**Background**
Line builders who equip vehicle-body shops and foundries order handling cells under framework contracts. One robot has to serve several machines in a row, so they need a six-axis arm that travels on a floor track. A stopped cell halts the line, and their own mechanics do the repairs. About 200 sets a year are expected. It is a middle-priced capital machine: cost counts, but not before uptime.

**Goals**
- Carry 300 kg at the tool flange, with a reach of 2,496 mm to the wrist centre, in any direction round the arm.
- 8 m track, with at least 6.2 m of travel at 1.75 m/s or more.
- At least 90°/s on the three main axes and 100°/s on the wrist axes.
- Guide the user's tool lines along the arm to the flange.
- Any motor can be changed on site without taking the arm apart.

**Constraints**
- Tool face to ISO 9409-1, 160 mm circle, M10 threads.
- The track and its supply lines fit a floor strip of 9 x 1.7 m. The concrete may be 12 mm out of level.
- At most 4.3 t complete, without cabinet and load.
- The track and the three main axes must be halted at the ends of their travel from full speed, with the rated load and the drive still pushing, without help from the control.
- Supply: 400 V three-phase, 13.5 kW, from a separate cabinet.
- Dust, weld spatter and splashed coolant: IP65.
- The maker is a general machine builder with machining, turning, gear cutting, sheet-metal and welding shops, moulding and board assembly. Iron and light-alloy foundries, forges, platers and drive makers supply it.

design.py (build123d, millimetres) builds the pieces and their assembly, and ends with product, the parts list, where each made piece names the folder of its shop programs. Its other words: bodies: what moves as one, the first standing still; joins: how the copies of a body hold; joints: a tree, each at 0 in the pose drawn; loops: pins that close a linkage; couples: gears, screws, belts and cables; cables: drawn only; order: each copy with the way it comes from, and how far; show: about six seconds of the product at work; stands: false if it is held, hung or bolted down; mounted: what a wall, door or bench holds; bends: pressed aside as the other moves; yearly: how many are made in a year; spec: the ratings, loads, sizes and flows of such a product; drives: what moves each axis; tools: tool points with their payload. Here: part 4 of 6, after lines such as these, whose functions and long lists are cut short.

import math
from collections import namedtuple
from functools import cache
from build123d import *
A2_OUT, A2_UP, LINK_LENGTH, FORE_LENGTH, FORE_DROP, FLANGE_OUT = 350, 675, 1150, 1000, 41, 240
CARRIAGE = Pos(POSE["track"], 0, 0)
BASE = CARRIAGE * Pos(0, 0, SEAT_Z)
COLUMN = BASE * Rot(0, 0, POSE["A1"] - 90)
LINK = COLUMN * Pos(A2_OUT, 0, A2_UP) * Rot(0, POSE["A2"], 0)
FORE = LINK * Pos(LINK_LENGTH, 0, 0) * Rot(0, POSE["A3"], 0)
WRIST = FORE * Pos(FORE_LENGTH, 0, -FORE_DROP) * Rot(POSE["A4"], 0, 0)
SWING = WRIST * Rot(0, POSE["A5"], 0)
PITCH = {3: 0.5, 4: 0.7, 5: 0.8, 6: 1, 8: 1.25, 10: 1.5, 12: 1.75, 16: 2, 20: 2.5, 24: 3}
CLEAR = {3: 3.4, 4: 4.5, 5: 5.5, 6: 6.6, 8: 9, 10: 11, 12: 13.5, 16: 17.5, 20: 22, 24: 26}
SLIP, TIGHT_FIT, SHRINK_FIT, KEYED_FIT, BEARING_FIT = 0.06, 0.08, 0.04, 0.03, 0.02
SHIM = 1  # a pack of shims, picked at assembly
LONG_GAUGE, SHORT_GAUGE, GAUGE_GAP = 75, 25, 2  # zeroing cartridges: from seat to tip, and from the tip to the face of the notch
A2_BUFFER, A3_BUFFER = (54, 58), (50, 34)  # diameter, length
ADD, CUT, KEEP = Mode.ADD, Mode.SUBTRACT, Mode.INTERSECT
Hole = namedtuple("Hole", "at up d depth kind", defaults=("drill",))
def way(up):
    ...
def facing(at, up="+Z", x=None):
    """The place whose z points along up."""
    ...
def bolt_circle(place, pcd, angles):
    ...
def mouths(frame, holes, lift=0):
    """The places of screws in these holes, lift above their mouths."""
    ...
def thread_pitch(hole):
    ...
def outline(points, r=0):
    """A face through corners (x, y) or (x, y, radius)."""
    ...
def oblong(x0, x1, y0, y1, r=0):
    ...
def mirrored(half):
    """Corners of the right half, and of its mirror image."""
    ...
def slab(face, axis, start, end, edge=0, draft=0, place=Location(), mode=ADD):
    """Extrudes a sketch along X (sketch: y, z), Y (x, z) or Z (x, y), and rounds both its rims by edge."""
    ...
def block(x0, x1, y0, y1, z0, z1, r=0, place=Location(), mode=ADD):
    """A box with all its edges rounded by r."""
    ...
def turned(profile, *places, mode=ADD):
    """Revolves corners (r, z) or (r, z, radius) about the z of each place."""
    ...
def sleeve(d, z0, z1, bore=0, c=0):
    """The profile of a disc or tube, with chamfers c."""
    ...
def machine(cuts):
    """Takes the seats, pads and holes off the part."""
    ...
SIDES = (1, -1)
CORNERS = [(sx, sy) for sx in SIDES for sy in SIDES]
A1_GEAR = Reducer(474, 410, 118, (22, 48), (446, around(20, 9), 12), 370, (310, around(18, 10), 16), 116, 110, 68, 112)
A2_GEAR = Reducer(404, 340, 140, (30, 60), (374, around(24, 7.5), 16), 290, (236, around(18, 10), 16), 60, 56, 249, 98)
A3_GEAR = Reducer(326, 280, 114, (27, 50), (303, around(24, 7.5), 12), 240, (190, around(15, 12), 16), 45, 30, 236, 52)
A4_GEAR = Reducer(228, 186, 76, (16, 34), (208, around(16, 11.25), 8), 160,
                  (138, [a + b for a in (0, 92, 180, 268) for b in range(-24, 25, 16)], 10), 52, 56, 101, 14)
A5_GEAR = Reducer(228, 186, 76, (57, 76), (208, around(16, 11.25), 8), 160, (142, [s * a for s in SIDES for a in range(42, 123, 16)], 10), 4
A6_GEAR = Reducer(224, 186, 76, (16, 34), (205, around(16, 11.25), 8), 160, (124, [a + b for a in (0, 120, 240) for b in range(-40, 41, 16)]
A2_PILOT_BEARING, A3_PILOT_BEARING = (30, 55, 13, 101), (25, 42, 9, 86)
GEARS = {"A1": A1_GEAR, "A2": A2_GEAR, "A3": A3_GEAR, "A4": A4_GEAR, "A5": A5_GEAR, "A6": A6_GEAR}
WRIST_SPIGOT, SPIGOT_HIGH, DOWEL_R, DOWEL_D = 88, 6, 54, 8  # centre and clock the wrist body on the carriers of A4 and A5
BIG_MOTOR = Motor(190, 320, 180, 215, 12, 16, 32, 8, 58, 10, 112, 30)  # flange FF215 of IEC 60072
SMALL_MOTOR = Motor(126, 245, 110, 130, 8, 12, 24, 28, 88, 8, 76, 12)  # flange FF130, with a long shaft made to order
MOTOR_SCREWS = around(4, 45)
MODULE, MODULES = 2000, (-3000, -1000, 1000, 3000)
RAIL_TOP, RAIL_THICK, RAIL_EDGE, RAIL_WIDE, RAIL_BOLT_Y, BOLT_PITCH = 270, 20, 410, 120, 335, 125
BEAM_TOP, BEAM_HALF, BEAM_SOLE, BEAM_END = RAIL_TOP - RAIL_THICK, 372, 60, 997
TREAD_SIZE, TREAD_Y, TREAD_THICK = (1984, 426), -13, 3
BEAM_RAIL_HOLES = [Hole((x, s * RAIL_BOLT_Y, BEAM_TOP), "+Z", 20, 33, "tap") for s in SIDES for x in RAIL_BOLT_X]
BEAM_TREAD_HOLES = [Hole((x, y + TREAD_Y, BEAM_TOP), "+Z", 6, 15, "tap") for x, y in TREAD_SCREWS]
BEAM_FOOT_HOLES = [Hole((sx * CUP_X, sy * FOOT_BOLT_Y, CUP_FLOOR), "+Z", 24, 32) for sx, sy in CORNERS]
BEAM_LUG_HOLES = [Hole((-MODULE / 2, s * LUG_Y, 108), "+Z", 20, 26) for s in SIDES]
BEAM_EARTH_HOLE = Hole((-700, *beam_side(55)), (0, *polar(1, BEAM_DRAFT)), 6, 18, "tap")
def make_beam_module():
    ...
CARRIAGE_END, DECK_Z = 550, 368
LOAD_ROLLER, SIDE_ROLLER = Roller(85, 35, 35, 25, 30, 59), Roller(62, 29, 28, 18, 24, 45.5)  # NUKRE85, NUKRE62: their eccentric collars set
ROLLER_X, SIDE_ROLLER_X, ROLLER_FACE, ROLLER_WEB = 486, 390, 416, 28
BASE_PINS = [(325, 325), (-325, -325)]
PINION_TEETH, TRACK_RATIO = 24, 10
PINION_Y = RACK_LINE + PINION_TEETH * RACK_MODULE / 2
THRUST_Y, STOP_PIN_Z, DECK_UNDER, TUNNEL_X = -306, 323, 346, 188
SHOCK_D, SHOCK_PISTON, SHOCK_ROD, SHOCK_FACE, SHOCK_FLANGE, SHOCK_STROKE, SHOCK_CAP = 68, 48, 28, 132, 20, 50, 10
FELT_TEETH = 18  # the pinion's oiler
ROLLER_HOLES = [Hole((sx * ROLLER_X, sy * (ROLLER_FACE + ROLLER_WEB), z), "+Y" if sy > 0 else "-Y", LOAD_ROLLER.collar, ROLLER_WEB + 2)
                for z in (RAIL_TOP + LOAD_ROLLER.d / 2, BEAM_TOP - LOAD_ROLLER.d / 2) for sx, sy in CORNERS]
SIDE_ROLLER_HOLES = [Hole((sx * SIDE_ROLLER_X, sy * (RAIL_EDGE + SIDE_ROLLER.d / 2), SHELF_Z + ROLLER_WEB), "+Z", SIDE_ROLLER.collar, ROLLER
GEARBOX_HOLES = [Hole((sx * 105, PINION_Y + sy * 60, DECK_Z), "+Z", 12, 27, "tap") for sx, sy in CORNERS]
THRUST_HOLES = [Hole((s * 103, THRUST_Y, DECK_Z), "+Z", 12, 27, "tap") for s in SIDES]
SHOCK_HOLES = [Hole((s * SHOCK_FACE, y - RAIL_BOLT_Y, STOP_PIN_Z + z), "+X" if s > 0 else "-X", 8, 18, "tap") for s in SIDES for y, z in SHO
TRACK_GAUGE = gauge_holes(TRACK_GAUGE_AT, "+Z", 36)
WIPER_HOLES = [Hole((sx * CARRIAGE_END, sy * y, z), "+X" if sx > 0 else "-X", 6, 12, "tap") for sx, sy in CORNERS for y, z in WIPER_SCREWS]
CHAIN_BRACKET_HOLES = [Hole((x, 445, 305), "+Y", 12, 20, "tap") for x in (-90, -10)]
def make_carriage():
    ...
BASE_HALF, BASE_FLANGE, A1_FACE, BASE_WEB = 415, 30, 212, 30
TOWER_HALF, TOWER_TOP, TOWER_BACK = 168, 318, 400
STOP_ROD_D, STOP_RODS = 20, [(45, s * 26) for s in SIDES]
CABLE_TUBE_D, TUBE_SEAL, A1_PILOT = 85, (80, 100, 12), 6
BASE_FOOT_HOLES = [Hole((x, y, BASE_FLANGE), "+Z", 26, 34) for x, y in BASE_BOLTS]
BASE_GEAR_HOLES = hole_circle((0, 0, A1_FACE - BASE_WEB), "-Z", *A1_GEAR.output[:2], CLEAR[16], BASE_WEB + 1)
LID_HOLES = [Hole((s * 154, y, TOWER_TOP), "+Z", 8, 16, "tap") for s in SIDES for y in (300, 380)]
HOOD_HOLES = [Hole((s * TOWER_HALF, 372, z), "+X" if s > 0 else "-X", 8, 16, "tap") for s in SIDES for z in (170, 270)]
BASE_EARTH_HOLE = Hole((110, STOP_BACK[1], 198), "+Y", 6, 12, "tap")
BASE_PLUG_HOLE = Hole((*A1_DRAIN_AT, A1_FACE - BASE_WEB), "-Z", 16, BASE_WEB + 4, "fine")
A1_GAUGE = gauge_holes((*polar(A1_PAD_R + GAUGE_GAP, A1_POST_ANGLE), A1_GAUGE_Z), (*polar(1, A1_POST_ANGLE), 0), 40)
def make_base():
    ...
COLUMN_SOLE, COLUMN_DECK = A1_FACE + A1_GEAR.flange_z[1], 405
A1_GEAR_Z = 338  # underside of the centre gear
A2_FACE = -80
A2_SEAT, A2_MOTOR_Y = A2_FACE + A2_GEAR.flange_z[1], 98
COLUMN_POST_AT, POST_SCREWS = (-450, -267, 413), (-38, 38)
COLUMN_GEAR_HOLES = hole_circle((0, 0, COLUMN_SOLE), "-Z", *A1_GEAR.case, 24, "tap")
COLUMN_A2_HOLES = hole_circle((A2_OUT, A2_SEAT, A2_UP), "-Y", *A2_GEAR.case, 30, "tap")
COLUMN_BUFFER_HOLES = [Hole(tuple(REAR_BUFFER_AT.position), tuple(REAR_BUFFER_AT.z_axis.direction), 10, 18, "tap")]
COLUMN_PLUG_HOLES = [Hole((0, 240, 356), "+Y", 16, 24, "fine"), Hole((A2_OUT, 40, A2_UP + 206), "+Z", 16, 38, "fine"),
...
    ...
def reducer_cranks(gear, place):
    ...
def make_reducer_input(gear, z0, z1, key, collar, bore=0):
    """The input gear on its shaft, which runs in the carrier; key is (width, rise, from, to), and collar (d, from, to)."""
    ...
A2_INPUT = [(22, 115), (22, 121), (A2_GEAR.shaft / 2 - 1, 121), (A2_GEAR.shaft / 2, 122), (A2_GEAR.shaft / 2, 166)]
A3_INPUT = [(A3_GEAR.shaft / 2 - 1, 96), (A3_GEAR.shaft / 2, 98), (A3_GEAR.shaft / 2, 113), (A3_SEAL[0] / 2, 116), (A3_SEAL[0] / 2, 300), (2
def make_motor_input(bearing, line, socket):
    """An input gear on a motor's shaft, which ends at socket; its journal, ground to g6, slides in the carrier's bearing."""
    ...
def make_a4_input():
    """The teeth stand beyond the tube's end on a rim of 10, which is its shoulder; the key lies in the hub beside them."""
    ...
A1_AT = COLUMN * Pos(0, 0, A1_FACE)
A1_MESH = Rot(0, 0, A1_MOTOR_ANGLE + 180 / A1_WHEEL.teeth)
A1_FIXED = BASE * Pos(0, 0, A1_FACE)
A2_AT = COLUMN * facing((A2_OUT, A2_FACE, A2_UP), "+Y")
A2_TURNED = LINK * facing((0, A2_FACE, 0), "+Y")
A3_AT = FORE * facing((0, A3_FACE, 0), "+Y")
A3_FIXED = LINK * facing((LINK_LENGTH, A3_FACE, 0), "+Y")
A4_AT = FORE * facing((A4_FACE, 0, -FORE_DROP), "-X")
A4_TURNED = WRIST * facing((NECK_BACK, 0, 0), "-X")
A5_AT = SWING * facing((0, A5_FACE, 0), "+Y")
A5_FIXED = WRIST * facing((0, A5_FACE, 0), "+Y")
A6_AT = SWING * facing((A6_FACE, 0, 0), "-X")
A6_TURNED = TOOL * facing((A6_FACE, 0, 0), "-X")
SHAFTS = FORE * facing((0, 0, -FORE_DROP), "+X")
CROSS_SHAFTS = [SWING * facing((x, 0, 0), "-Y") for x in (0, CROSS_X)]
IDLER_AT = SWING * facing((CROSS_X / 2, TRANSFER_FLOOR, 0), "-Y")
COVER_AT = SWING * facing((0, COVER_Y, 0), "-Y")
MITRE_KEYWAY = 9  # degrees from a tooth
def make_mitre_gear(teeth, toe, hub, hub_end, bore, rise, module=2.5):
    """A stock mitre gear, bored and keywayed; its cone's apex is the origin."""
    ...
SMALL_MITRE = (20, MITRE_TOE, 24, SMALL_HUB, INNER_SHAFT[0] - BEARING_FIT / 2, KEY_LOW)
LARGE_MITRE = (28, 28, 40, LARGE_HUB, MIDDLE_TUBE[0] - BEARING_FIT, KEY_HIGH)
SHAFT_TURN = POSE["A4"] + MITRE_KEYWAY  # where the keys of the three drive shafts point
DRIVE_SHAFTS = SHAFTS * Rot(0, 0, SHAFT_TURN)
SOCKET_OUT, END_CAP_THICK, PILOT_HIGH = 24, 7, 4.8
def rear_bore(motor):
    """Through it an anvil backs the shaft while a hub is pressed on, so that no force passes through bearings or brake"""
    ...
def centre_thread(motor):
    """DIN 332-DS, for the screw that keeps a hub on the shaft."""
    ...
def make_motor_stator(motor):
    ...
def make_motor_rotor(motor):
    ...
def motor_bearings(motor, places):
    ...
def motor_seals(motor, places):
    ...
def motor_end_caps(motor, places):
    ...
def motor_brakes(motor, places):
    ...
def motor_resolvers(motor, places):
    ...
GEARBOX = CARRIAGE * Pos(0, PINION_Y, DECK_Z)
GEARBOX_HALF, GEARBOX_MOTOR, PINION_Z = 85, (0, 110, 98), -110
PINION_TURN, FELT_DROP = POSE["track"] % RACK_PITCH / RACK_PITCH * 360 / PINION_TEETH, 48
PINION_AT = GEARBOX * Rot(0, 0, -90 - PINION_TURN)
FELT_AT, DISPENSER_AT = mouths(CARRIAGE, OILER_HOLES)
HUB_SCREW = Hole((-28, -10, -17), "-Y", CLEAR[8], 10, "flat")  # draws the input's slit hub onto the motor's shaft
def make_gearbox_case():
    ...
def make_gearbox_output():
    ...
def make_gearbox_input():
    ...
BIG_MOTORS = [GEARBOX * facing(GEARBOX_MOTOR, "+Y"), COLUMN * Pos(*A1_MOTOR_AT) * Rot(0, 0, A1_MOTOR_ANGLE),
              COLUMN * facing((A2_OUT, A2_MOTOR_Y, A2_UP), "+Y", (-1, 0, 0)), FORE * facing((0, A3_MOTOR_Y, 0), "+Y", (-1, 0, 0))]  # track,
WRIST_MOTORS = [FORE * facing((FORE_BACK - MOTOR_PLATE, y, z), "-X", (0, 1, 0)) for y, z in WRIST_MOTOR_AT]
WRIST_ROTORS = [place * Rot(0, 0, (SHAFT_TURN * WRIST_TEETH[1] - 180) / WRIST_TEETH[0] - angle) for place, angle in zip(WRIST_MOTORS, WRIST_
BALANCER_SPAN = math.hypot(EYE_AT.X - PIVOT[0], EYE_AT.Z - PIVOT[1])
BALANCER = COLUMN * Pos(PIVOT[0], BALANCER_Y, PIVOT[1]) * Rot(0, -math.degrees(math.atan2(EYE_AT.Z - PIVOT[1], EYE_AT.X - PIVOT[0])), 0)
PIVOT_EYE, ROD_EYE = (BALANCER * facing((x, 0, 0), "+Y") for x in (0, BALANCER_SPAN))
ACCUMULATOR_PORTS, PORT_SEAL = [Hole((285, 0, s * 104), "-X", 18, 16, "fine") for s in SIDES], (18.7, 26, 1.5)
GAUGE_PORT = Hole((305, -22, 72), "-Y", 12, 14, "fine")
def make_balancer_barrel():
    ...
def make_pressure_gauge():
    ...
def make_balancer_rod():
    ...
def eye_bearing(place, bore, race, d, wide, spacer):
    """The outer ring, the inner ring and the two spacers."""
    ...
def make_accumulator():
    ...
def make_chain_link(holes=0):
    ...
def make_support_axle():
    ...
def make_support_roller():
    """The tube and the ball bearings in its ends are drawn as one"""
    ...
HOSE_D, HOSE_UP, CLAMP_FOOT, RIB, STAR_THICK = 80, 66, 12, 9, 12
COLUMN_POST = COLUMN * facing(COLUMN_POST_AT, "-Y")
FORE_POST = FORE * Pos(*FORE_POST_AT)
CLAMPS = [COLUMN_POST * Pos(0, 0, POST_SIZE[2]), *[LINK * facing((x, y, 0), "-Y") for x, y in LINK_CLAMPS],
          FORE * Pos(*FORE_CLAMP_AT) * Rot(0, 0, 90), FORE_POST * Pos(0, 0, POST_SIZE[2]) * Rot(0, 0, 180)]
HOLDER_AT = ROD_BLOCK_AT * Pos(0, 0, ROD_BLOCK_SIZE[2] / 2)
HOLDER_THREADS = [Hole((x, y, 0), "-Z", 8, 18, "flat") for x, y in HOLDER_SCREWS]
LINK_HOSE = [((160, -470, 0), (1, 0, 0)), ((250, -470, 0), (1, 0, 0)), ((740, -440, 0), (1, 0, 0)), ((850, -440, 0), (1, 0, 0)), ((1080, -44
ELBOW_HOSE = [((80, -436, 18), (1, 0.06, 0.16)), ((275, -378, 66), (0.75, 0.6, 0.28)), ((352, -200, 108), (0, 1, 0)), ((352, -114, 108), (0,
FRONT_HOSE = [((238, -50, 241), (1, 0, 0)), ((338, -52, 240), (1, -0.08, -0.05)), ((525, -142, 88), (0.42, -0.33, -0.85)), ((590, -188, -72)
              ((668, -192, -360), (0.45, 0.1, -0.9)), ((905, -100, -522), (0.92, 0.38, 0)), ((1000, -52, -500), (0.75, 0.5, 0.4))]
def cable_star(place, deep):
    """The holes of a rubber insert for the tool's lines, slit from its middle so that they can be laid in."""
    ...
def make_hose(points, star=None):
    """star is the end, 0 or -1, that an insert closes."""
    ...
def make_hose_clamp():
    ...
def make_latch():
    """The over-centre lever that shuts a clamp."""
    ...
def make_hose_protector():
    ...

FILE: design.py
def make_hose_holder():
    along = facing((0, 0, HOSE_UP), "+X")
    with BuildPart() as holder:
        turned([(0, -112), (55, -112), (60, -100, 6), (60, -78, 3), (53, -76), (53, -62), (60, -60, 3), (60, -44, 3), (52, -42), (52, -22), (56, -22), (56, 14, 3),
                (43, 14), (43, 32, 3), (0, 32)], along)
        block(-30, 30, -35, 35, 0, 21, 2)
        block(-20, 12, -54, 54, 1, HOSE_UP, 3)
        block(-14, 8, 48, 60, 8, HOSE_UP + 22)  # seat of the latch
        turned(sleeve(20, -16, 10, 0, 2), facing((0, -55, HOSE_UP + 12), "+X"))  # hinge
        turned([(0, -113), (52, -113), (49, -70), (HOSE_D / 2, -20), (0, -20)], along, mode=CUT)
        cable_star(facing((32, 0, HOSE_UP), "+X"), 54)
        machine(HOLDER_THREADS)
    return holder.part


SOCKET_THREADS = [Hole((0, s * SOCKET_SCREW, 0), "+Z", 6, 14, "flat") for s in SIDES]
BOARD_COVER, BOARD_COVER_HIGH = HOOD * Pos(*BOARD_AT, SHEET), 40
SOCKET_PLACES = [HOOD * Pos(x, y) for x, y in SOCKETS]
COLUMN_BOX = COLUMN * Pos(*COLUMN_BOX_AT)
FORE_BOX = FORE * facing((FORE_BACK - MOTOR_PLATE, *FORE_BOX_AT), "-X")
FLOOR_BOX = Pos(CHAIN[0].position.X + 280, CHAIN_Y, GROUT)
HARNESS_CLAMPS = [COLUMN * COLUMN_HARNESS, LINK * facing(LINK_HARNESS_AT, "-Y")]
HARNESS_EXIT = LINK * facing(LINK_EXIT_AT, "+Y")

# A sealed box has a gland for each cable: where it stands, the way it points, and the cable's diameter
Junction, Gland = namedtuple("Junction", "size screws glands"), namedtuple("Gland", "at up d")
BOX_EAR, CHAIN_CABLES, LEADS = 6, ((54, 20), (18, 20), (-18, 18), (-54, 12)), (12, 8)
FLOOR_JUNCTION = Junction((110, 160, 60), [(s * 38, s * 92) for s in SIDES], [*[Gland((-55, y, 38), "-X", d) for y, d in CHAIN_CABLES], Gland((20, -80, 30), "-Y", 6)])
COLUMN_JUNCTION = Junction((110, 110, 80), COLUMN_BOX_SCREWS,
                           [Gland((-55, 8, 42), "-X", HARNESS_D), *[Gland((x, 55, z), "+Y", d) for x in (20, -20) for z, d in zip((28, 58), LEADS)],
                            *[Gland((55, y, z), "+X", d) for y, z, d in ((-30, 22, 12), (-30, 58, 17), (10, 58, 15), (10, 22, 14))], Gland((-30, -55, 50), "-Y", 6)])
FORE_JUNCTION = Junction((96, 100, 125), FORE_BOX_SCREWS,
                         [Gland((48, 0, 66), "+X", HARNESS_D), *[Gland((48, y, z), "+X", d) for z in (22, 109) for y, d in zip((14, -24), LEADS)],
                          *[Gland((x, y, 125), "+Z", d) for x in (-8, 28) for y, d in zip((4, -28), LEADS)]])
BACKSHELL = Junction((58, 76, 34), [h.at[:2] for h in SOCKET_THREADS], [Gland((0, -18, 34), "+Z", 17), Gland((-13, 20, 34), "+Z", 12), Gland((16, 20, 34), "+Z", 6)])


def insert_line(wide):
    """A connector's insert, keyed by one corner."""
    return outline([(-wide / 2, -38), (wide / 2, -38), (wide / 2, 30), (8, 38), (-wide / 2, 38)])


@cache
def make_panel_socket():
    with BuildPart() as socket:
        slab(oblong(-29, 29, -62, 62, 6), "Z", -24, 0)
        turned(sleeve(SOCKET_HOLE - 2, 0, 14))
        slab(insert_line(32), "Z", -24, -12, mode=CUT)
        machine(SOCKET_THREADS)
    return socket.part


@cache
def make_cable_plug():
    with BuildPart() as plug:
        block(-27, 27, -58, 58, -76, -24, 6)
        slab(insert_line(32 + BEARING_FIT), "Z", -25, -12)
        turned(sleeve(34, 55, 84, 0, 2), facing((0, 0, -50), "+Y"))
    return plug.part

def make_board_cover():
    """Each lead passes a rubber insert above its socket"""
    x, y = (size / 2 + 5 for size in BOARD_SIZE)
    with BuildPart() as cover:
        slab(oblong(-x - 3, x + 3, -y - 3, y + 3, 7), "Z", 0, BOARD_COVER_HIGH)
        slab(oblong(-100, 100, -10, 10, 6), "Z", 0, 12)
        slab(oblong(-x, x, -y, y, 4), "Z", 0, BOARD_COVER_HIGH - 3, mode=CUT)
        machine([Hole((*at, BOARD_COVER_HIGH), "+Z", 5 if at in RESOLVER_SOCKETS[1:] else 8, 3, "flat") for at in (DATA_SOCKET, *RESOLVER_SOCKETS)])
        machine(BOARD_COVER_THREADS)
    return cover.part


def gland_length(gland):
    return 12 + gland.d / 2


def make_junction(junction, room=0):
    x, y, high = junction.size
    with BuildPart() as box:
        slab(oblong(-x / 2, x / 2, -y / 2, y / 2, 5), "Z", 0, high)
        for sx, sy in junction.screws:
            inward = (180 if sx > 0 else 0) if abs(sx) > x / 2 else (-90 if sy > 0 else 90)
            slab(oblong(-9, 20, -9, 9, 5), "Z", 0, BOX_EAR, place=Pos(sx, sy) * Rot(0, 0, inward))
        for gland in junction.glands:
            across, place = round(1.3 * gland.d + 7), facing(gland.at, gland.up)
            slab(hexagon(across), "Z", -1, 5, place=place)
            turned([(0, 5), (across / 2 - 1, 5), (across / 2 - 1, gland_length(gland), 3), (0, gland_length(gland))], place)
        machine([Hole((*at, BOX_EAR), "+Z", CLEAR[6], BOX_EAR, "flat") for at in junction.screws] + [Hole((0, 0, 0), "-Z", room, high - 4, "flat")] * bool(room))
    return box.part


def make_harness_clamp():
    with BuildPart() as clamp:
        slab(oblong(-15, 15, -42, 42, 5), "Z", 0, CLAMP_FOOT)
        slab(outline(mirrored([(24, 0), (24, HARNESS_UP + 24, 22)])), "X", -14, 14)
        turned(sleeve(HARNESS_D, -15, 15), facing((0, 0, HARNESS_UP), "+X"), mode=CUT)
        machine([Hole((0, y, CLAMP_FOOT), "+Z", CLEAR[8], CLAMP_FOOT, "flat") for y in HARNESS_SCREWS])
    return clamp.part


def make_harness_grommet():
    with BuildPart() as grommet:
        slab(oblong(-48, 48, -68, 68, 28), "Z", 0, CLAMP_FOOT)
        turned(sleeve(78, -34, 20, 0, 3))
        turned([(0, -35), (30, -35), (HARNESS_D / 2, -10, 30), (HARNESS_D / 2, 12, 10), (23, 21), (0, 21)], mode=CUT)
        machine([Hole((0, y, CLAMP_FOOT), "+Z", CLEAR[8], CLAMP_FOOT, "flat") for y in EXIT_SCREWS])
    return grommet.part


# ---------------------------------------------------------------- places of screws and rollers
def on_modules(holes, lift=0):
    return [p for x in MODULES for p in mouths(Pos(x, 0), holes, lift)]


def under_stop(place):
    return place.position.Y < 0 and abs(abs(place.position.X) - STOP_X) < BOLT_PITCH


RAIL_BOLTS = [p for p in on_modules(BEAM_RAIL_HOLES, RAIL_THICK) if not under_stop(p)]
STOP_BOLTS = [p for p in on_modules(BEAM_RAIL_HOLES, RAIL_THICK + STOP_EAR) if under_stop(p)]
RACK_BOLTS = [p for place in RACK_PLACES for p in mouths(place, RACK_CUTS)]
ROLLERS = mouths(CARRIAGE, ROLLER_HOLES, -ROLLER_WEB)
SIDE_ROLLERS = mouths(CARRIAGE, SIDE_ROLLER_HOLES, -ROLLER_WEB)
LEVELLERS = [foot_place(*foot, 2) * LEVELLER_AT for foot in FEET]
LEVEL_SCREWS = [Pos((plate * Pos(*LEVEL_AT)).position) * Pos(0, 0, LEVELLER_THICK / 2) for plate in LEVELLERS]
SHOCKS = [CARRIAGE * facing((s * SHOCK_FACE, -RAIL_BOLT_Y, STOP_PIN_Z), "+X" if s > 0 else "-X") for s in SIDES]
A2_BUFFERS, A3_BUFFERS = mouths(COLUMN, COLUMN_BUFFER_HOLES) + mouths(LINK, LINK_BUFFER_HOLES), mouths(FORE, FORE_BUFFER_HOLES)
SUPPORT_SCREWS = mouths(SUPPORT, SUPPORT_CUTS)
OIL_PLUGS = [*mouths(COLUMN, COLUMN_PLUG_HOLES), *mouths(FORE, FORE_PLUG_HOLES), *mouths(COVER_AT, [COVER_PLUG_HOLE]), *mouths(BASE, [BASE_PLUG_HOLE]),
             *mouths(WRIST, [NECK_PLUG_HOLE]), *mouths(A5_AT, [A5_PLUG_HOLE]), *mouths(SWING, [SWING_PLUG_HOLE])]
# The pins find their notches at track 497, A1 -90, A2 -90, A3 120 and the wrist straight.
LONG_GAUGES = [*mouths(CARRIAGE, TRACK_GAUGE[:1]), *mouths(BASE, A1_GAUGE[:1]), *mouths(COLUMN, A2_GAUGE[:1]), *mouths(LINK, A3_GAUGE[:1]),
               *mouths(A5_AT, [GAUGE_THREADS["A5"]])]
SHORT_GAUGES = [*mouths(A4_AT, [GAUGE_THREADS["A4"]]), *mouths(A6_AT, [GAUGE_THREADS["A6"]])]
HARNESS_SCREW_PLACES = mouths(COLUMN, COLUMN_HARNESS_HOLES, CLAMP_FOOT) + mouths(LINK, LINK_HARNESS_HOLES, CLAMP_FOOT)
COLLAR_AT = SHAFTS * Pos(0, 0, FORE_FRONT) * Rot(0, 0, COLLAR_TURN)
COLLAR_SCREWS = mouths(COLLAR_AT, COLLAR_HOLES)
SMALL_BEARINGS = [SHAFTS * Pos(0, 0, INNER_SHAFT[2]), *[shaft * Pos(0, 0, z) for shaft in CROSS_SHAFTS for z in CROSS_SEATS]]
LARGE_NEEDLES = [SHAFTS * Pos(0, 0, x) for x in (OUTER_TUBE[2], OUTER_TUBE[3] - LARGE_NEEDLE[1], A4_FACE + 131)]
SMALL_NEEDLES = [*[SHAFTS * Pos(0, 0, x) for x in (MIDDLE_TUBE[2], MIDDLE_TUBE[3] - SMALL_NEEDLE[1])], IDLER_AT * Pos(0, 0, 2)]
FELTS, WIPERS = ([CARRIAGE * facing((sx * (CARRIAGE_END + out), 0, 0), (sy, 0, 0), (0, sy, 0)) for sx, sy in CORNERS]
                 for out in (FELT_THICK / 2, FELT_THICK + WIPER_THICK / 2))
THRUST_REACH = PINION_Y - GEARBOX_HALF - THRUST_Y + THRUST_THICK / 2
EARTH_SCREWS = [*mouths(Pos(MODULES[2], 0), [BEAM_EARTH_HOLE]), *mouths(BASE, [BASE_EARTH_HOLE]), *mouths(LINK, [LINK_EARTH_HOLE])]
KEYS = [p for shaft, keyways in zip([DRIVE_SHAFTS] * 3 + CROSS_SHAFTS, (A4_KEYWAYS, A5_KEYWAYS, A6_KEYWAYS, CROSS_KEYWAYS, CROSS_KEYWAYS)) for p in mouths(shaft, keyways)]
# Shims behind each mitre gear set its mounting distance, and those under the transfer gears the end play of the cross shafts.
SMALL_SHIMS = [SHAFTS * Pos(0, 0, FORE_LENGTH - SMALL_HUB - SHIM), *[shaft * Pos(0, 0, z) for shaft in CROSS_SHAFTS for z in (SMALL_HUB, -TRANSFER_FLOOR)]]
SMALL_SHIM, LARGE_SHIM = (INNER_SHAFT[0] + 0.1, 20, SHIM), (MIDDLE_TUBE[0] + 0.1, 40, SHIM)
SMALL_CLIPS = [SHAFTS * Pos(0, 0, A6_GROOVES[0] + 0.1), *[shaft * Pos(0, 0, z + 0.05) for shaft in CROSS_SHAFTS for z in CROSS_GROOVES], SHAFTS * Pos(0, 0, A6_GROOVES[1])]
END_WASHER_AT = BIG_MOTORS[1] * facing((0, 0, A1_PINION_Z - A1_PINION.recess[1]), "-Z")


def at(places, piece, lift=0):
    return [place * Pos(0, 0, lift) * piece for place in places]


def pairs(places):
    return [place * Pos(x, 0) for place in places for x in POST_SCREWS]


if __name__ == "__main__":
    assembly = Compound(children=[
        *at([Pos(x, 0) for x in MODULES], make_beam_module()),  # Beam module
        *at([foot_place(*foot, 0) for foot in END_FEET], make_end_floor_plate()),  # End floor plate
        *at([foot_place(x, s, s, 0) for x, s in JOINTS], make_joint_floor_plate()),  # Joint floor plate
        *at([foot_place(*foot, 1) * place for feet, place in ((FEET, SHOE_AT), (END_FEET, REAR_SHOE_AT)) for foot in feet], make_foot_shoe()),  # Foot shoe
        *at([foot_place(*foot, 1) * FOOT_BAR_AT for foot in FEET], make_foot_bar()),  # Foot bar
        *at(LEVELLERS, make_levelling_plate()),  # Levelling plate
        *at([Pos(x + hand * u, side * v, GROUT + PLATE) for x, side, hand in FEET for u, v in ANCHORS], make_anchor()),  # Floor anchor
        *at(LEVEL_SCREWS, make_jack_screw(12, 60, LEVEL_REACH)),  # Levelling screw
        *at(on_modules(BEAM_FOOT_HOLES), make_hex_bolt(20, 50, 3)),  # Foot bolt
        *at(on_modules(BEAM_LUG_HOLES)[2:], make_hex_bolt(16, 45, 3)),  # Lug bolt
        *at([Pos(x, TREAD_Y, BEAM_TOP) for x in MODULES], make_tread_plate()),  # Tread plate
        *at(on_modules(BEAM_TREAD_HOLES, TREAD_THICK), make_button_screw()),  # Tread screw
        *at(rail_places(*[x - SHORT_RAIL for x in MODULES[1:]]), make_guide_rail()),  # Guide rail
        *at(rail_places(MODULES[0] - SHORT_RAIL / 2), make_long_end_rail()),  # Long end rail
        *at(rail_places(MODULES[-1] + (MODULE - SHORT_RAIL) / 2), make_short_end_rail()),  # Short end rail
        *at(RAIL_BOLTS, make_hex_bolt(20, 45, 3)),  # Rail bolt
        *at(RACK_PLACES, make_rack()),  # Rack
        *at(RACK_BOLTS, make_hex_bolt(12, 70)),  # Rack bolt
        *at(STOP_PLACES, make_end_stop()),  # End stop
        *at(STOP_BOLTS, make_hex_bolt(20, 60)),  # Stop bolt
        *at([p for place in STOP_PLACES for p in mouths(place, STOP_CUTS[2:])], make_ring(0, 20 + SHRINK_FIT, 80), STOP_PIN_OUT - 80),  # Stop pin
        *at(TRAY_PLACES, make_chain_tray()),  # Chain tray
        CHAIN[0] * make_chain_link(CLEAR[8]),  # Chain fixed end-1
        *at(CHAIN[1:-1], make_chain_link()),  # Chain link
        CHAIN[-1] * make_chain_link(8),  # Chain moving end-1
        *at([TRAY_PLACES[0] * Pos(x, y) for x, y in TRAY_HOLES[2:]], make_floor_screw(SHEET + 10)),  # Chain anchor
        SUPPORT * make_chain_support(),  # Chain support-1
        SUPPORT_AXLE_AT * make_support_axle(),  # Support axle-1
        SUPPORT_AXLE_AT * make_support_roller(),  # Support roller-1
        *at(SUPPORT_SCREWS, make_cap_screw(8, 30)),  # Support screw
        FLOOR_BOX * make_junction(FLOOR_JUNCTION),  # Floor connector box-1
        *at(EARTH_SCREWS, make_washer_screw(6, 10)),  # Earth screw

        CARRIAGE * make_carriage(),  # Carriage-1
        *at(ROLLERS, make_roller_stud(LOAD_ROLLER)),  # Load roller stud
        *at(ROLLERS, make_roller(LOAD_ROLLER)),  # Load roller
        *at(SIDE_ROLLERS, make_roller_stud(SIDE_ROLLER)),  # Side roller stud
        *at(SIDE_ROLLERS, make_roller(SIDE_ROLLER)),  # Side roller
        *at(ROLLERS, make_nut(LOAD_ROLLER.thread, 15), ROLLER_WEB),  # Load roller nut
        *at(SIDE_ROLLERS, make_nut(SIDE_ROLLER.thread, 12), ROLLER_WEB),  # Side roller nut
        *at(WIPERS, make_rail_wiper()),  # Rail wiper
        *at(FELTS, make_wiper_felt()),  # Wiper felt
        *at(mouths(CARRIAGE, WIPER_HOLES, FELT_THICK + WIPER_THICK), make_washer_screw(6, 20)),  # Wiper screw
        *at(SHOCKS, make_shock_body()),  # Shock absorber body
        *at(SHOCKS, make_shock_plunger()),  # Shock absorber plunger
        *at(mouths(CARRIAGE, SHOCK_HOLES, SHOCK_FLANGE), make_cap_screw(8, 35)),  # Shock absorber screw
        FELT_AT * make_felt_spindle(),  # Felt pinion spindle-1
        FELT_AT * Rot(0, 0, 90 + (180 - PINION_TURN * PINION_TEETH) / FELT_TEETH) * Pos(0, 0, FELT_DROP) * make_felt_pinion(),  # Felt pinion-1
        DISPENSER_AT * make_oil_dispenser(),  # Oil dispenser-1
        GEARBOX * make_gearbox_case(),  # Track gearbox case-1
        PINION_AT * make_gearbox_output(),  # Track gearbox output-1
        BIG_MOTORS[0] * make_gearbox_input(),  # Track gearbox input-1
        *at(mouths(BIG_MOTORS[0], [HUB_SCREW]), make_cap_screw(8, 25)),  # Hub clamp screw
        PINION_AT * Pos(0, 0, PINION_Z) * make_track_pinion(),  # Track pinion-1
        *at(mouths(CARRIAGE, GEARBOX_HOLES + THRUST_HOLES, THRUST_EAR), make_cap_screw(12, 35)),  # Gearbox screw
        THRUST * make_thrust_block(),  # Thrust block-1
        THRUST * Pos(0, THRUST_SCREW_Z, THRUST_THICK / 2) * make_jack_screw(16, 60, THRUST_REACH),  # Thrust screw-1
        *at(mouths(THRUST, THRUST_PULL_HOLES), make_cap_screw(10, 55)),  # Pull screw
        CARRIAGE * make_chain_bracket(),  # Chain bracket-1
        *at(mouths(CARRIAGE, CHAIN_BRACKET_HOLES, BRACKET_THICK), make_cap_screw(12, 25)),  # Bracket screw
        *at(mouths(CARRIAGE, BRACKET_CUTS[2:]), make_cap_screw(8, 16)),  # Chain screw

        BASE * make_base(),  # Base-1
        *at([BASE * Pos(x, y, -30) for x, y in BASE_PINS], make_ring(0, 20, 55)),  # Base pin
        *at(mouths(BASE, BASE_FOOT_HOLES), make_hex_bolt(24, 70, 4)),  # Base bolt
        BASE * make_cable_tube(),  # Cable tube-1
        BASE * Pos(0, 0, A1_FACE - BASE_WEB + 21) * make_o_ring(CABLE_TUBE_D - 5, 3),  # Tube O-ring-1
        *at([STOP_LINE_AT * Pos(*rod) for rod in STOP_RODS], make_ring(0, STOP_ROD_D + SHRINK_FIT, 2 * TOWER_HALF), -TOWER_HALF),  # Stop rod
        *at([A1_STOP * Rot(turn, 0, 0) for turn in (0, 180)], make_trailing_stop(), CRASH_LONG / 2 - CRASH_SEAT),  # Trailing stop
        A1_STOP * Pos(0, 0, -CRASH_LONG / 2) * make_ring(0, CRASH_D, CRASH_LONG),  # A1 buffer-1
        HOOD * make_connector_hood(),  # Connector hood-1
        BASE * Pos(0, 0, TOWER_TOP) * make_hood_lid(),  # Hood lid-1
        *at(mouths(BASE, HOOD_HOLES + LID_HOLES, SHEET), make_cap_screw(8, 16)),  # Hood screw
        *at(SOCKET_PLACES, make_panel_socket()),  # Panel socket
        *at(SOCKET_PLACES, make_cable_plug()),  # Cable plug
        *at(SOCKET_PLACES, make_junction(BACKSHELL, SOCKET_HOLE + 6), SHEET),  # Socket backshell
        *at([p for place in SOCKET_PLACES for p in mouths(place, SOCKET_THREADS, SHEET + BOX_EAR)], make_cap_screw(6, 20)),  # Socket screw
        *at([BOARD * Pos(x, y, -STANDOFF) for x, y in BOARD_HOLES], make_ring(3, 4.2, STANDOFF)),  # Standoff
        BOARD * make_resolver_board(),  # Resolver board-1
        *at([BOARD * Pos(x, y, BOARD_THICK) for x, y in BOARD_HOLES], make_cap_screw(3, 6)),  # Board screw
        BOARD_COVER * make_board_cover(),  # Board cover-1
        *at(mouths(BOARD_COVER, BOARD_COVER_THREADS, SHEET), make_cap_screw(6, 12)),  # Board cover screw

        *at(BIG_MOTORS, make_motor_stator(BIG_MOTOR)),  # Main motor stator
        *at(BIG_MOTORS, make_motor_rotor(BIG_MOTOR)),  # Main motor rotor
        *motor_bearings(BIG_MOTOR, BIG_MOTORS),  # Main motor bearing
        *motor_brakes(BIG_MOTOR, BIG_MOTORS),  # Main motor brake
        *motor_resolvers(BIG_MOTOR, BIG_MOTORS),  # Main motor resolver
        *motor_seals(BIG_MOTOR, BIG_MOTORS),  # Main motor shaft seal
        *motor_end_caps(BIG_MOTOR, BIG_MOTORS),  # Main motor end cap

        *at([p for m in BIG_MOTORS for p in bolt_circle(m, BIG_MOTOR.pcd, MOTOR_SCREWS)], make_cap_screw(12, 35), BIG_MOTOR.flange),  # Main motor screw
        *at(BIG_MOTORS[1:3], make_o_ring(BIG_MOTOR.pilot - 2 * GROOVE_DEEP, 2), -2.6),  # Main motor O-ring
        *at(WRIST_MOTORS, make_motor_stator(SMALL_MOTOR)),  # Wrist motor stator
        *at(WRIST_ROTORS, make_motor_rotor(SMALL_MOTOR)),  # Wrist motor rotor
        *motor_bearings(SMALL_MOTOR, WRIST_MOTORS),  # Wrist motor bearing
        *motor_brakes(SMALL_MOTOR, WRIST_MOTORS),  # Wrist motor brake
        *motor_resolvers(SMALL_MOTOR, WRIST_MOTORS),  # Wrist motor resolver
        *motor_seals(SMALL_MOTOR, WRIST_MOTORS),  # Wrist motor shaft seal
        *motor_end_caps(SMALL_MOTOR, WRIST_MOTORS),  # Wrist motor end cap
        *at([p for m in WRIST_MOTORS for p in bolt_circle(m, SMALL_MOTOR.pcd, MOTOR_SCREWS)], make_cap_screw(8, 25), SMALL_MOTOR.flange),  # Wrist motor screw
        *at(WRIST_MOTORS, make_o_ring(SMALL_MOTOR.pilot - 2 * GROOVE_DEEP, 2), -2.6),  # Wrist motor O-ring

        A1_AT * make_reducer_case(A1_GEAR),  # A1 reducer case-1
        A1_FIXED * make_reducer_carrier(A1_GEAR),  # A1 reducer carrier-1
        A1_AT * A1_MESH * make_reducer_input(A1_GEAR, 6, A1_GEAR_Z + A1_WHEEL.wide - A1_FACE, key=(A1_WHEEL.key, KEY_HIGH, 127, 149),
                                             collar=(120, A1_GEAR.length + 1, A1_GEAR_Z - A1_FACE), bore=92),  # A1 reducer input-1
        *reducer_cranks(A1_GEAR, A1_FIXED),  # A1 reducer crank
        *reducer_discs(A1_GEAR, A1_FIXED),  # A1 reducer disc
        *reducer_bearings(A1_GEAR, A1_AT),  # A1 main bearing
        reducer_seal(A1_GEAR, A1_AT),  # A1 lip seal-1
        reducer_o_ring(A1_GEAR, A1_AT),  # A1 O-ring-1

        A2_AT * make_reducer_case(A2_GEAR),  # A2 reducer case-1
        A2_TURNED * make_reducer_carrier(A2_GEAR, A2_PILOT_BEARING),  # A2 reducer carrier-1
        A2_TURNED * Pos(0, 0, A2_PILOT_BEARING[3]) * make_ring(*A2_PILOT_BEARING[:3]),  # A2 input bearing-1
        A2_AT * Rot(0, 0, 180) * make_motor_input(A2_PILOT_BEARING, A2_INPUT, A2_MOTOR_Y - BIG_MOTOR.reach - A2_FACE),  # A2 reducer input-1
        A2_AT * facing((0, 0, A2_PILOT_BEARING[3] - 1), "-Z") * make_cap_screw(12, 45),  # A2 draw bolt-1
        *reducer_cranks(A2_GEAR, A2_TURNED),  # A2 reducer crank
        *reducer_discs(A2_GEAR, A2_TURNED),  # A2 reducer disc
        *reducer_bearings(A2_GEAR, A2_AT),  # A2 main bearing
        reducer_seal(A2_GEAR, A2_AT),  # A2 lip seal-1
        reducer_o_ring(A2_GEAR, A2_AT),  # A2 O-ring-1
        A2_TURNED * make_ring(0, A2_GEAR.bore + 0.3, 8),  # A2 sealing cap-1

        A3_AT * make_reducer_case(A3_GEAR),  # A3 reducer case-1
        A3_FIXED * make_reducer_carrier(A3_GEAR, A3_PILOT_BEARING),  # A3 reducer carrier-1
        A3_FIXED * Pos(0, 0, A3_PILOT_BEARING[3]) * make_ring(*A3_PILOT_BEARING[:3]),  # A3 input bearing-1
        A3_AT * Rot(0, 0, 180) * make_motor_input(A3_PILOT_BEARING, A3_INPUT, A3_MOTOR_Y - BIG_MOTOR.reach - A3_FACE),  # A3 reducer input-1
        A3_AT * facing((0, 0, A3_PILOT_BEARING[3] - 1), "-Z") * make_cap_screw(12, 240),  # A3 draw bolt-1
        *reducer_cranks(A3_GEAR, A3_FIXED),  # A3 reducer crank
        *reducer_discs(A3_GEAR, A3_FIXED),  # A3 reducer disc
        *reducer_bearings(A3_GEAR, A3_AT),  # A3 main bearing
        reducer_seal(A3_GEAR, A3_AT),  # A3 lip seal-1
        reducer_o_ring(A3_GEAR, A3_AT),  # A3 O-ring-1
        A3_FIXED * make_ring(0, A3_GEAR.bore + 0.3, 7),  # A3 sealing cap-1

        A4_AT * make_reducer_case(A4_GEAR),  # A4 reducer case-1
        A4_TURNED * make_reducer_carrier(A4_GEAR),  # A4 reducer carrier-1
        A4_AT * Rot(0, 0, -SHAFT_TURN) * make_a4_input(),  # A4 reducer input-1
        *reducer_cranks(A4_GEAR, A4_TURNED),  # A4 reducer crank
        *reducer_discs(A4_GEAR, A4_TURNED),  # A4 reducer disc
        *reducer_bearings(A4_GEAR, A4_AT),  # A4 main bearing
        reducer_seal(A4_GEAR, A4_AT),  # A4 lip seal-1
        reducer_o_ring(A4_GEAR, A4_AT),  # A4 O-ring-1

        A5_AT * make_reducer_case(A5_GEAR),  # A5 reducer case-1
        A5_FIXED * make_reducer_carrier(A5_GEAR),  # A5 reducer carrier-1
        A5_AT * Rot(0, 0, 180 / LARGE_MITRE[0] - MITRE_KEYWAY) * make_reducer_input(A5_GEAR, -20, 75, key=(KEY_SIDE, KEY_HIGH, -19, -5),
                                                                                   collar=(36, LARGE_HUB + SHIM - A5_FACE, 9)),  # A5 reducer input-1
        *reducer_cranks(A5_GEAR, A5_FIXED),  # A5 reducer crank
        *reducer_discs(A5_GEAR, A5_FIXED),  # A5 reducer disc
        *reducer_bearings(A5_GEAR, A5_AT),  # A5 main bearing
        reducer_seal(A5_GEAR, A5_AT),  # A5 lip seal-1
        reducer_o_ring(A5_GEAR, A5_AT),  # A5 O-ring-1

        A6_AT * make_reducer_case(A6_GEAR),  # A6 reducer case-1
        A6_TURNED * make_reducer_carrier(A6_GEAR),  # A6 reducer carrier-1
        A6_AT * Rot(0, 0, 180 / SMALL_MITRE[0]) * make_reducer_input(A6_GEAR, 8, A6_FACE - CROSS_X - MITRE_TOE, key=(KEY_SIDE, KEY_LOW, 82, 96),
                                                                    collar=(21, A6_GEAR.length, A6_FACE - CROSS_X - SMALL_HUB - SHIM)),  # A6 reducer input-1
        *reducer_cranks(A6_GEAR, A6_TURNED),  # A6 reducer crank
        *reducer_discs(A6_GEAR, A6_TURNED),  # A6 reducer disc
        *reducer_bearings(A6_GEAR, A6_AT),  # A6 main bearing
        reducer_seal(A6_GEAR, A6_AT),  # A6 lip seal-1
        reducer_o_ring(A6_GEAR, A6_AT),  # A6 O-ring-1

        COLUMN * make_rotating_column(),  # Rotating column-1
        *at(mouths(COLUMN, COLUMN_GEAR_HOLES, 26), make_cap_screw(12, 45)),  # A1 case screw
        *at(mouths(BASE, BASE_GEAR_HOLES), make_cap_screw(16, 55)),  # A1 carrier screw
        COLUMN * A1_MESH * Pos(0, 0, A1_GEAR_Z) * make_a1_centre_gear(),  # A1 centre gear-1
        BIG_MOTORS[1] * Pos(0, 0, A1_PINION_Z) * make_a1_pinion(),  # A1 pinion-1
        END_WASHER_AT * make_ring(*END_WASHER),  # End washer-1
        END_WASHER_AT * Pos(0, 0, END_WASHER[2]) * make_hex_bolt(12, 25),  # Pinion screw-1
        COLUMN * Pos(0, 0, COLUMN_DECK - TUBE_SEAL[2]) * make_ring(*TUBE_SEAL),  # Tube seal-1
        COLUMN_BOX * make_junction(COLUMN_JUNCTION),  # Column connector box-1
        FORE_BOX * make_junction(FORE_JUNCTION),  # Forearm connector box-1
        *at([box * Pos(*p, BOX_EAR) for box, screws in ((COLUMN_BOX, COLUMN_BOX_SCREWS), (FORE_BOX, FORE_BOX_SCREWS)) for p in screws], make_cap_screw(6, 16)),  # Box screw
        *at(HARNESS_CLAMPS, make_harness_clamp()),  # Harness clamp
        HARNESS_EXIT * make_harness_grommet(),  # Harness grommet-1
        *at(HARNESS_SCREW_PLACES, make_cap_screw(8, 25)),  # Harness screw
        *at(mouths(COLUMN, COLUMN_A2_HOLES, 30), make_cap_screw(16, 55)),  # A2 case screw
        LINK * make_link_arm(),  # Link arm-1
        *at(mouths(LINK, LINK_A2_HOLES), make_cap_screw(16, 55)),  # A2 carrier screw
        *at(mouths(LINK, LINK_A3_HOLES), make_cap_screw(16, 55)),  # A3 carrier screw
        BALANCER * make_balancer_barrel(),  # Counterbalance barrel-1
        *at(mouths(BALANCER, [GAUGE_PORT]), make_pressure_gauge()),  # Pressure gauge
        BALANCER * Pos(BALANCER_SPAN, 0) * make_balancer_rod(),  # Counterbalance rod-1
        eye_bearing(PIVOT_EYE, *PIVOT_BEARING)[0],  # Pivot bearing outer ring-1
        eye_bearing(PIVOT_EYE, *PIVOT_BEARING)[1],  # Pivot bearing inner ring-1
        *eye_bearing(PIVOT_EYE, *PIVOT_BEARING)[2:],  # Pivot spacer
        eye_bearing(ROD_EYE, *EYE_BEARING)[0],  # Eye bearing outer ring-1
        eye_bearing(ROD_EYE, *EYE_BEARING)[1],  # Eye bearing inner ring-1
        *eye_bearing(ROD_EYE, *EYE_BEARING)[2:],  # Eye spacer
        *at(mouths(BALANCER, ACCUMULATOR_PORTS), make_ring(*PORT_SEAL)),  # Port seal
        *at(mouths(BALANCER, ACCUMULATOR_PORTS, PORT_SEAL[2]), make_accumulator()),  # Accumulator
        COLUMN * facing(PIVOT_HOLE.at, "-Y") * make_pivot_pin(),  # Pivot pin-1
        *at(mouths(LINK, [LINK_PIN_HOLE]), make_eye_pin()),  # Eye pin
        *at(mouths(LINK, [LINK_PIN_HOLE], EYE_GROOVE), make_circlip(PIN_CLIP)),  # Eye pin circlip
        *at(A2_BUFFERS, make_buffer(*A2_BUFFER)),  # A2 buffer
        *at(A3_BUFFERS, make_buffer(*A3_BUFFER)),  # Buffer
        *at(OIL_PLUGS, make_oil_plug()),  # Oil plug
        *at(LONG_GAUGES, make_gauge_cartridge(10, LONG_GAUGE, 18)),  # Long zeroing cartridge
        *at(SHORT_GAUGES, make_gauge_cartridge(8, SHORT_GAUGE, 13)),  # Short zeroing cartridge

        FORE * make_forearm(),  # Forearm-1
        *at(mouths(FORE, FORE_A3_HOLES, 23), make_cap_screw(12, 50)),  # A3 case screw
        FORE * facing((0, -73, 0), "-Y") * make_ring(*A3_SEAL),  # A3 shaft seal-1
        SHAFTS * Pos(0, FORE_DROP, FORE_BACK) * make_motor_plate(),  # Motor plate-1
        SHAFTS * Pos(0, FORE_DROP, FORE_BACK) * make_laid_ring(plate_groove(), 1 - GROOVE_DEEP),  # Plate O-ring-1
        *at(mouths(FORE, FORE_PLATE_HOLES, MOTOR_PLATE), make_cap_screw(8, 40)),  # Plate screw
        *at([SHAFTS * Pos(0, 0, x) for x in DRIVE_SEAL_X], make_ring(*DRIVE_SEAL)),  # Drive tube seal
        *at([p * Pos(0, 0, -k * PINION_STEP) for p, k in zip(WRIST_ROTORS, (2, 1, 0))], make_wrist_pinion(), -SMALL_MOTOR.shoulder - WRIST_PINION.wide),  # Wrist pinion
        *at([WRIST_ROTORS[n] * Pos(0, 0, -k * PINION_STEP) for n, k in ((0, 1), (0, 2), (1, 1))], make_pinion_spacer(), -SMALL_MOTOR.shoulder),  # Pinion spacer
        DRIVE_SHAFTS * Pos(0, 0, GEAR_PLANES[0]) * make_a4_gear(),  # A4 gear-1
        DRIVE_SHAFTS * Pos(0, 0, GEAR_PLANES[1]) * make_a5_gear(),  # A5 gear-1
        DRIVE_SHAFTS * Pos(0, 0, GEAR_PLANES[2]) * make_a6_gear(),  # A6 gear-1
        SHAFTS * Pos(0, 0, GEAR_PLANES[1] + WHEEL_LONG) * make_ring(28.6, 44.4, 3.6),  # Large thrust bearing-1
        SHAFTS * Pos(0, 0, GEAR_PLANES[1] - THRUST_GAP) * make_ring(INNER_SHAFT[0] + 0.1, 28, THRUST_GAP - SLIP),  # Small thrust bearing-1
        *at(SMALL_SHIMS, make_ring(*SMALL_SHIM)),  # Small shim
        WRIST * facing((-LARGE_HUB, 0, 0), "-X") * make_ring(*LARGE_SHIM),  # Large shim-1
        WRIST * facing((0, LARGE_HUB, 0), "+Y") * make_ring(*LARGE_SHIM),  # A5 input shim-1
        SWING * facing((CROSS_X + SMALL_HUB, 0, 0), "+X") * make_ring(*SMALL_SHIM),  # A6 input shim-1
        *at(SMALL_CLIPS, make_circlip(SMALL_CLIP)),  # Shaft circlip
        *at([SHAFTS * Pos(0, 0, x) for x in (A5_GROOVES[0] + 0.1, A5_GROOVES[1])], make_circlip(LARGE_CLIP)),  # Tube circlip
        SHAFTS * Pos(0, 0, A4_GROOVE) * make_circlip(BEARING_CLIP),  # Bearing circlip-1
        SHAFTS * Pos(0, 0, GEAR_PLANES[2] - 3) * make_ring(INNER_SHAFT[0] + 0.1, 20, 3),  # End play shim-1
        *at(KEYS, make_key()),  # Key
        DRIVE_SHAFTS * make_a4_drive_tube(),  # A4 drive tube-1
        DRIVE_SHAFTS * make_a5_drive_tube(),  # A5 drive tube-1
        DRIVE_SHAFTS * make_a6_drive_shaft(),  # A6 drive shaft-1
        SHAFTS * Pos(0, 0, TUBE_BEARING_X) * make_ring(OUTER_TUBE[0] - BEARING_FIT, 53, 12),  # Tube bearing inner ring-1
        SHAFTS * Pos(0, 0, TUBE_BEARING_X) * make_ring(53.1, 68, 12),  # Tube bearing outer ring-1
        *at(SMALL_BEARINGS, make_ring(15, 20.4, 9)),  # Shaft bearing inner ring
        *at(SMALL_BEARINGS, make_ring(20.8, 32, 9)),  # Shaft bearing outer ring
        *at(LARGE_NEEDLES, make_ring(MIDDLE_TUBE[0] + SLIP, LARGE_NEEDLE[0] + BEARING_FIT, LARGE_NEEDLE[1])),  # Large needle bearing
        *at(SMALL_NEEDLES, make_ring(INNER_SHAFT[0] + SLIP, SMALL_NEEDLE[0] + BEARING_FIT, SMALL_NEEDLE[1])),  # Small needle bearing
        *at([SHAFTS * Pos(0, 0, x) for x in STEADY_BUSHES], make_steady_bush()),  # Steady bush
        SHAFTS * Pos(0, 0, A4_FACE) * make_support_quill(),  # Support quill-1
        *at(mouths(FORE, FORE_A4_HOLES, 18), make_cap_screw(8, 35)),  # A4 case screw
        COLLAR_AT * make_wrist_collar(),  # Wrist collar-1
        *at(COLLAR_SCREWS, make_cap_screw(5, 10)),  # Collar screw

        WRIST * make_wrist_body(),  # Wrist body-1
        *at(mouths(WRIST, NECK_DOWEL_HOLES, -10), make_ring(0, DOWEL_D, 20)),  # Wrist dowel
        *at(mouths(WRIST, NECK_BUFFER_HOLES), make_a5_buffer()),  # A5 buffer
        *at([CROSS_SHAFTS[0] * Pos(0, 0, z) for z in (-NECK_CHEEK - CROSS_SEAL[2], -CHEEK_IN)], make_ring(*CROSS_SEAL)),  # Cross shaft seal
        *at(mouths(WRIST, NECK_A4_HOLES), make_cap_screw(10, 40)),  # A4 carrier screw
        *at(mouths(WRIST, NECK_A5_HOLES), make_cap_screw(10, 30)),  # A5 carrier screw
        SWING * make_swing_housing(),  # Swing housing-1
        *at(mouths(SWING, SWING_A5_HOLES, 19), make_cap_screw(8, 35)),  # A5 case screw
        *at(mouths(SWING, SWING_A6_HOLES, 18), make_cap_screw(8, 30)),  # A6 case screw
        *at([WRIST * facing((0, 0, 0), "-X"), WRIST * facing((0, 0, 0), "+Y") * Rot(0, 0, 180 / LARGE_MITRE[0])], make_mitre_gear(*LARGE_MITRE)),  # Large mitre gear
        *at([WRIST * facing((0, 0, 0), "-X"), *[p * Rot(0, 0, 180 / SMALL_MITRE[0]) for p in CROSS_SHAFTS], SWING * facing((CROSS_X, 0, 0), "+X")], make_mitre_gear(*SMALL_MITRE)),  # Small mitre gear
        *at(CROSS_SHAFTS, make_cross_shaft()),  # Cross shaft
        *at(CROSS_SHAFTS, make_transfer_gear(), -TRANSFER_Y),  # Transfer gear
        CROSS_SHAFTS[1] * make_bearing_cartridge(),  # Bearing cartridge-1
        IDLER_AT * Pos(0, 0, -18) * make_ring(0, 15, 36),  # Idler pin-1
        IDLER_AT * Pos(0, 0, 0.5) * make_idler_gear(),  # Idler gear-1
        COVER_AT * make_wrist_cover(),  # Wrist cover-1
        COVER_AT * make_laid_ring(oblong(*COVER_GROOVE), GROOVE_DEEP - 1),  # Cover O-ring-1
        *at(mouths(COVER_AT, COVER_HOLES), make_cap_screw(6, 16)),  # Cover screw
        FLANGE_AT * make_tool_flange(),  # Tool flange-1
        *at(mouths(FLANGE_AT, FLANGE_HOLES), make_cap_screw(8, 20)),  # A6 carrier screw
        *at(bolt_circle(FLANGE_AT, FLANGE_PCD, PARKED_SCREWS), make_cap_screw(10, 45), 48),  # Tool screw
        FLANGE_AT * Pos(0, FLANGE_PCD / 2, FLANGE_THICK - 12) * make_ring(0, 10, 24),  # Tool dowel-1

        RING_AT * make_clamp_ring(),  # Clamp ring-1
        RING_AT * make_clamp_ring_cap(),  # Clamp ring cap-1
        *at(mouths(RING_AT, PINCH_HOLES), make_cap_screw(6, 35)),  # Pinch screw
        ROD_AT * make_holder_rod(),  # Holder rod-1
        *at(mouths(RING_AT, RING_CUTS[:2]), make_cap_screw(8, 25)),  # Rod screw

        ROD_BLOCK_AT * make_rod_block(),  # Rod block-1
        ROD_CAP_AT * make_rod_block_cap(),  # Rod block cap-1
        *at(mouths(ROD_CAP_AT, ROD_CAP_CUTS[:2]), make_cap_screw(8, 40)),  # Rod cap screw
        HOLDER_AT * make_hose_holder(),  # Hose holder-1
        HOLDER_AT * facing((-3, 60, HOSE_UP), "+Y") * make_latch(),  # Holder latch-1
        *at(mouths(ROD_CAP_AT, ROD_CAP_CUTS[2:]), make_cap_screw(8, 60)),  # Holder screw
        *at([COLUMN_POST, FORE_POST], make_clamp_post()),  # Clamp post
        *at(CLAMPS, make_hose_clamp()),  # Hose clamp
        *at([clamp * facing((0, -60, HOSE_UP), "-Y", (-1, 0, 0)) for clamp in CLAMPS], make_latch()),  # Clamp latch
        *at(pairs(CLAMPS[::4]), make_cap_screw(8, 90), CLAMP_FOOT),  # Post screw
        *at(pairs(CLAMPS[1:4]), make_cap_screw(8, 25), CLAMP_FOOT),  # Clamp screw
        LINK * make_hose(LINK_HOSE),  # Link hose-1
        FORE * make_hose(ELBOW_HOSE, -1),  # Elbow hose-1
        FORE * make_hose(FRONT_HOSE, 0),  # Front hose-1
        *at([FORE * facing(*point) for point in FRONT_HOSE[1:6]], make_hose_protector()),  # Hose protector
    ])


# ---------------------------------------------------------------- the product
ORANGE, GREY, BLACK = "#f4590c paint", "#3e474e paint", "#232326 paint"
UP, DOWN = [0, 0, 1], [0, 0, -1]
MAIN_MOTOR = "AC servo motor 400 V 6.6 kW 32 N m (80 peak), 4500 rpm at most, 190 flange, with oil-tight shaft seal, resolver and 24 V brake 48 N m"
WRIST_MOTOR = "AC servo motor 400 V 2.9 kW 12 N m (30 peak), 4500 rpm at most, 126 flange, with oil-tight shaft seal, resolver and 24 V brake 16 N m"
TRACK_GEARBOX = "right-angle gearbox with clamp hub, ratio 10, 700 N m"
CYLINDER = "hydropneumatic counterbalance cylinder 63/36 x 296, 330 bar, with sealed roller bearings SL04 5010 and SL04 5005 in its eyes"
SHOCK = "hydraulic safety shock absorber, 7 kJ, 140 kN, stroke 50, with flange and hardened cap"
SUPPORT_ROLLER = "conveyor roller 80 x 220 on sealed ball bearings, axle 14 with M8 threads, 1 kN, 2.5 m/s"
OILER = "felt lubricating pinion, pitch 12.5, 18 teeth, on its hollow spindle"
HOSE_CLAMP, HOSE_HOLDER = "conduit clamp NW70 with latch", "conduit end holder NW70 with ball joint, latch and cable star"


def point(place, *p):
    return list((place * Pos(*p or (0, 0, 0))).position)


def toward(place, *v):
    return list((place * Pos(*v or (0, 0, 1))).position - place.position)


def copies(name, last, first=1):
    return [f"{name}-{k}" for k in range(first, last + 1)]


def one(*names):
    return [f"{name}-1" for name in names]


def tapped(cuts, kind="tap"):
    return [{"male": False, "d": h.d, "pitch": thread_pitch(h), "from": list(h.at), "to": list(Vector(h.at) - way(h.up) * h.depth)}
            for h in cuts if isinstance(h, Hole) and h.kind == kind]


def stud(d, z0, z1, pitch=None):
    return [{"male": True, "d": d, "pitch": pitch or PITCH[d], "from": [0, 0, z0], "to": [0, 0, z1]}]


def made(name, material, finish, **more):
    return {name: {"folder": name.lower().replace(" ", "_"), "material": material, "finish": finish, **more}}


def bought(name, what, finish, material="steel", **more):
    return {name: {"bought": what, "finish": finish, "material": material, **more}}


def standard(finish, table):
    return {name: {"bought": what, "finish": finish} for name, what in table.items()}


def flange_bolt(name, d, length):
    return bought(name, f"hexagon flange bolt DIN 6921 M{d}x{length} 10.9", "zinc steel", threads=stud(d, 0, -length))


def reducer_pieces(axis, rated):
    gear = GEARS[axis]
    what = f"cycloidal reducer, {gear.flange} mm, ratio {gear.ratio}, {rated} N m, with angular contact main bearings"
    return {**bought(f"{axis} reducer case", what, ORANGE, threads=tapped([*COLLAR_THREADS * (axis == "A4"), GAUGE_THREADS.get(axis)], "flat")
                     + tapped([A5_PLUG_HOLE] * (axis == "A5"), "fine")),
            **bought(f"{axis} reducer carrier", what, "steel", threads=tapped(output_holes(gear), "flat")),
            **bought(f"{axis} reducer input", what, "steel"), **bought(f"{axis} reducer crank", what, "steel"),
            **bought(f"{axis} reducer disc", what, "blackened steel"), **bought(f"{axis} main bearing", what, "chrome"),
            **bought(f"{axis} lip seal", what, "black rubber", "rubber FKM"), **bought(f"{axis} O-ring", what, "black rubber", "rubber FKM"),
            **(bought(f"{axis} input shim", what, "steel") if axis in ("A5", "A6") else {}),
            **(bought(f"{axis} input bearing", what, "chrome") if axis in ("A2", "A3") else {})}


def motor_pieces(name, motor, what):
    shares = {"stator": (0.66, BLACK), "rotor": (0.25, "steel"), "bearing": (0.01, "chrome"), "brake": (0.06, "blackened steel"), "resolver": (0.01, "copper")}
    pieces = {f"{name} {part}": {"bought": what, "finish": finish, "material": "steel", "grams": round(1000 * motor.kg * share)} for part, (share, finish) in shares.items()}
    pieces[f"{name} rotor"]["threads"] = tapped(centre_thread(motor), "flat")
    pieces |= bought(f"{name} shaft seal", what, "black rubber", "rubber FKM")
    return pieces | bought(f"{name} end cap", f"rubber-covered end cap {rear_bore(motor)}x{END_CAP_THICK}", "black rubber", "rubber FKM")


def case(axis):
    return [*one(f"{axis} reducer case", f"{axis} lip seal", f"{axis} O-ring"), *copies(f"{axis} main bearing", 2)]


def carrier(axis):
    return [f"{axis} reducer carrier-1", *copies(f"{axis} reducer crank", 3), *copies(f"{axis} reducer disc", 2)] + [f"{axis} input bearing-1"] * (axis in ("A2", "A3"))


def case_screws(axis):
    return copies(f"{axis} case screw", len(GEARS[axis].case[1]))


def carrier_screws(axis):
    return copies(f"{axis} carrier screw", len(GEARS[axis].output[1]))


def stator(name, k):
    in_oil = [f"Wrist motor O-ring-{k}"] if name == "Wrist" else [f"Main motor O-ring-{k - 1}"] * (k in (2, 3))
    return [f"{name} motor {part}-{k}" for part in ("stator", "brake", "resolver", "shaft seal")] + copies(f"{name} motor bearing", 2 * k, 2 * k - 1) + in_oil


def motor_screws(name, k):
    return copies(f"{name} motor screw", 4 * k, 4 * k - 3)


def bearing(k):
    return [f"Shaft bearing inner ring-{k}", f"Shaft bearing outer ring-{k}"]


# Ductile iron is EN-GJS-500-7. Screws of reducers are 12.9; short screws and the pivot pin are set with thread-locking compound.
# A1 to A3 and the wrist motors' gears run in oil, each with a filler and a drain; the wrist's three chambers hold fluid grease, each with two plugs.
# The tool flange, the other two motors, the studs of the A5 buffers and the carriers of A1, A4 and A5 bed in liquid gasket, which is left off
# The flanks of the spur gears are left as hobbed and hardened, where a gear grinder would finish them
PIECES = {
    **made("Beam module", "ductile iron", GREY),
    **made("End floor plate", "mild steel S235", GREY),
    **made("Joint floor plate", "mild steel S235", GREY),
    **made("Foot shoe", "mild steel S235", GREY),
    **made("Levelling plate", "mild steel S235", GREY),
    **made("Tread plate", "aluminium 5052-H32", "aluminium"),
    **made("Guide rail", "hardened shaft steel", "steel"),
    **made("Long end rail", "hardened shaft steel", "steel"),
    **made("Short end rail", "hardened shaft steel", "steel"),
    **made("End stop", "alloy steel 42CrMo4", "blackened steel"),
    **made("Chain tray", "galvanised steel DX51D", "zinc steel"),
    **made("Carriage", "ductile iron", GREY),
    **made("Rail wiper", "acetal (POM)", "white plastic"),
    **made("Thrust block", "structural steel S355", "blackened steel"),
    **made("Chain bracket", "mild steel S235", BLACK),
    **made("Base", "ductile iron", BLACK),
    **made("Cable tube", "structural steel S355", "steel"),
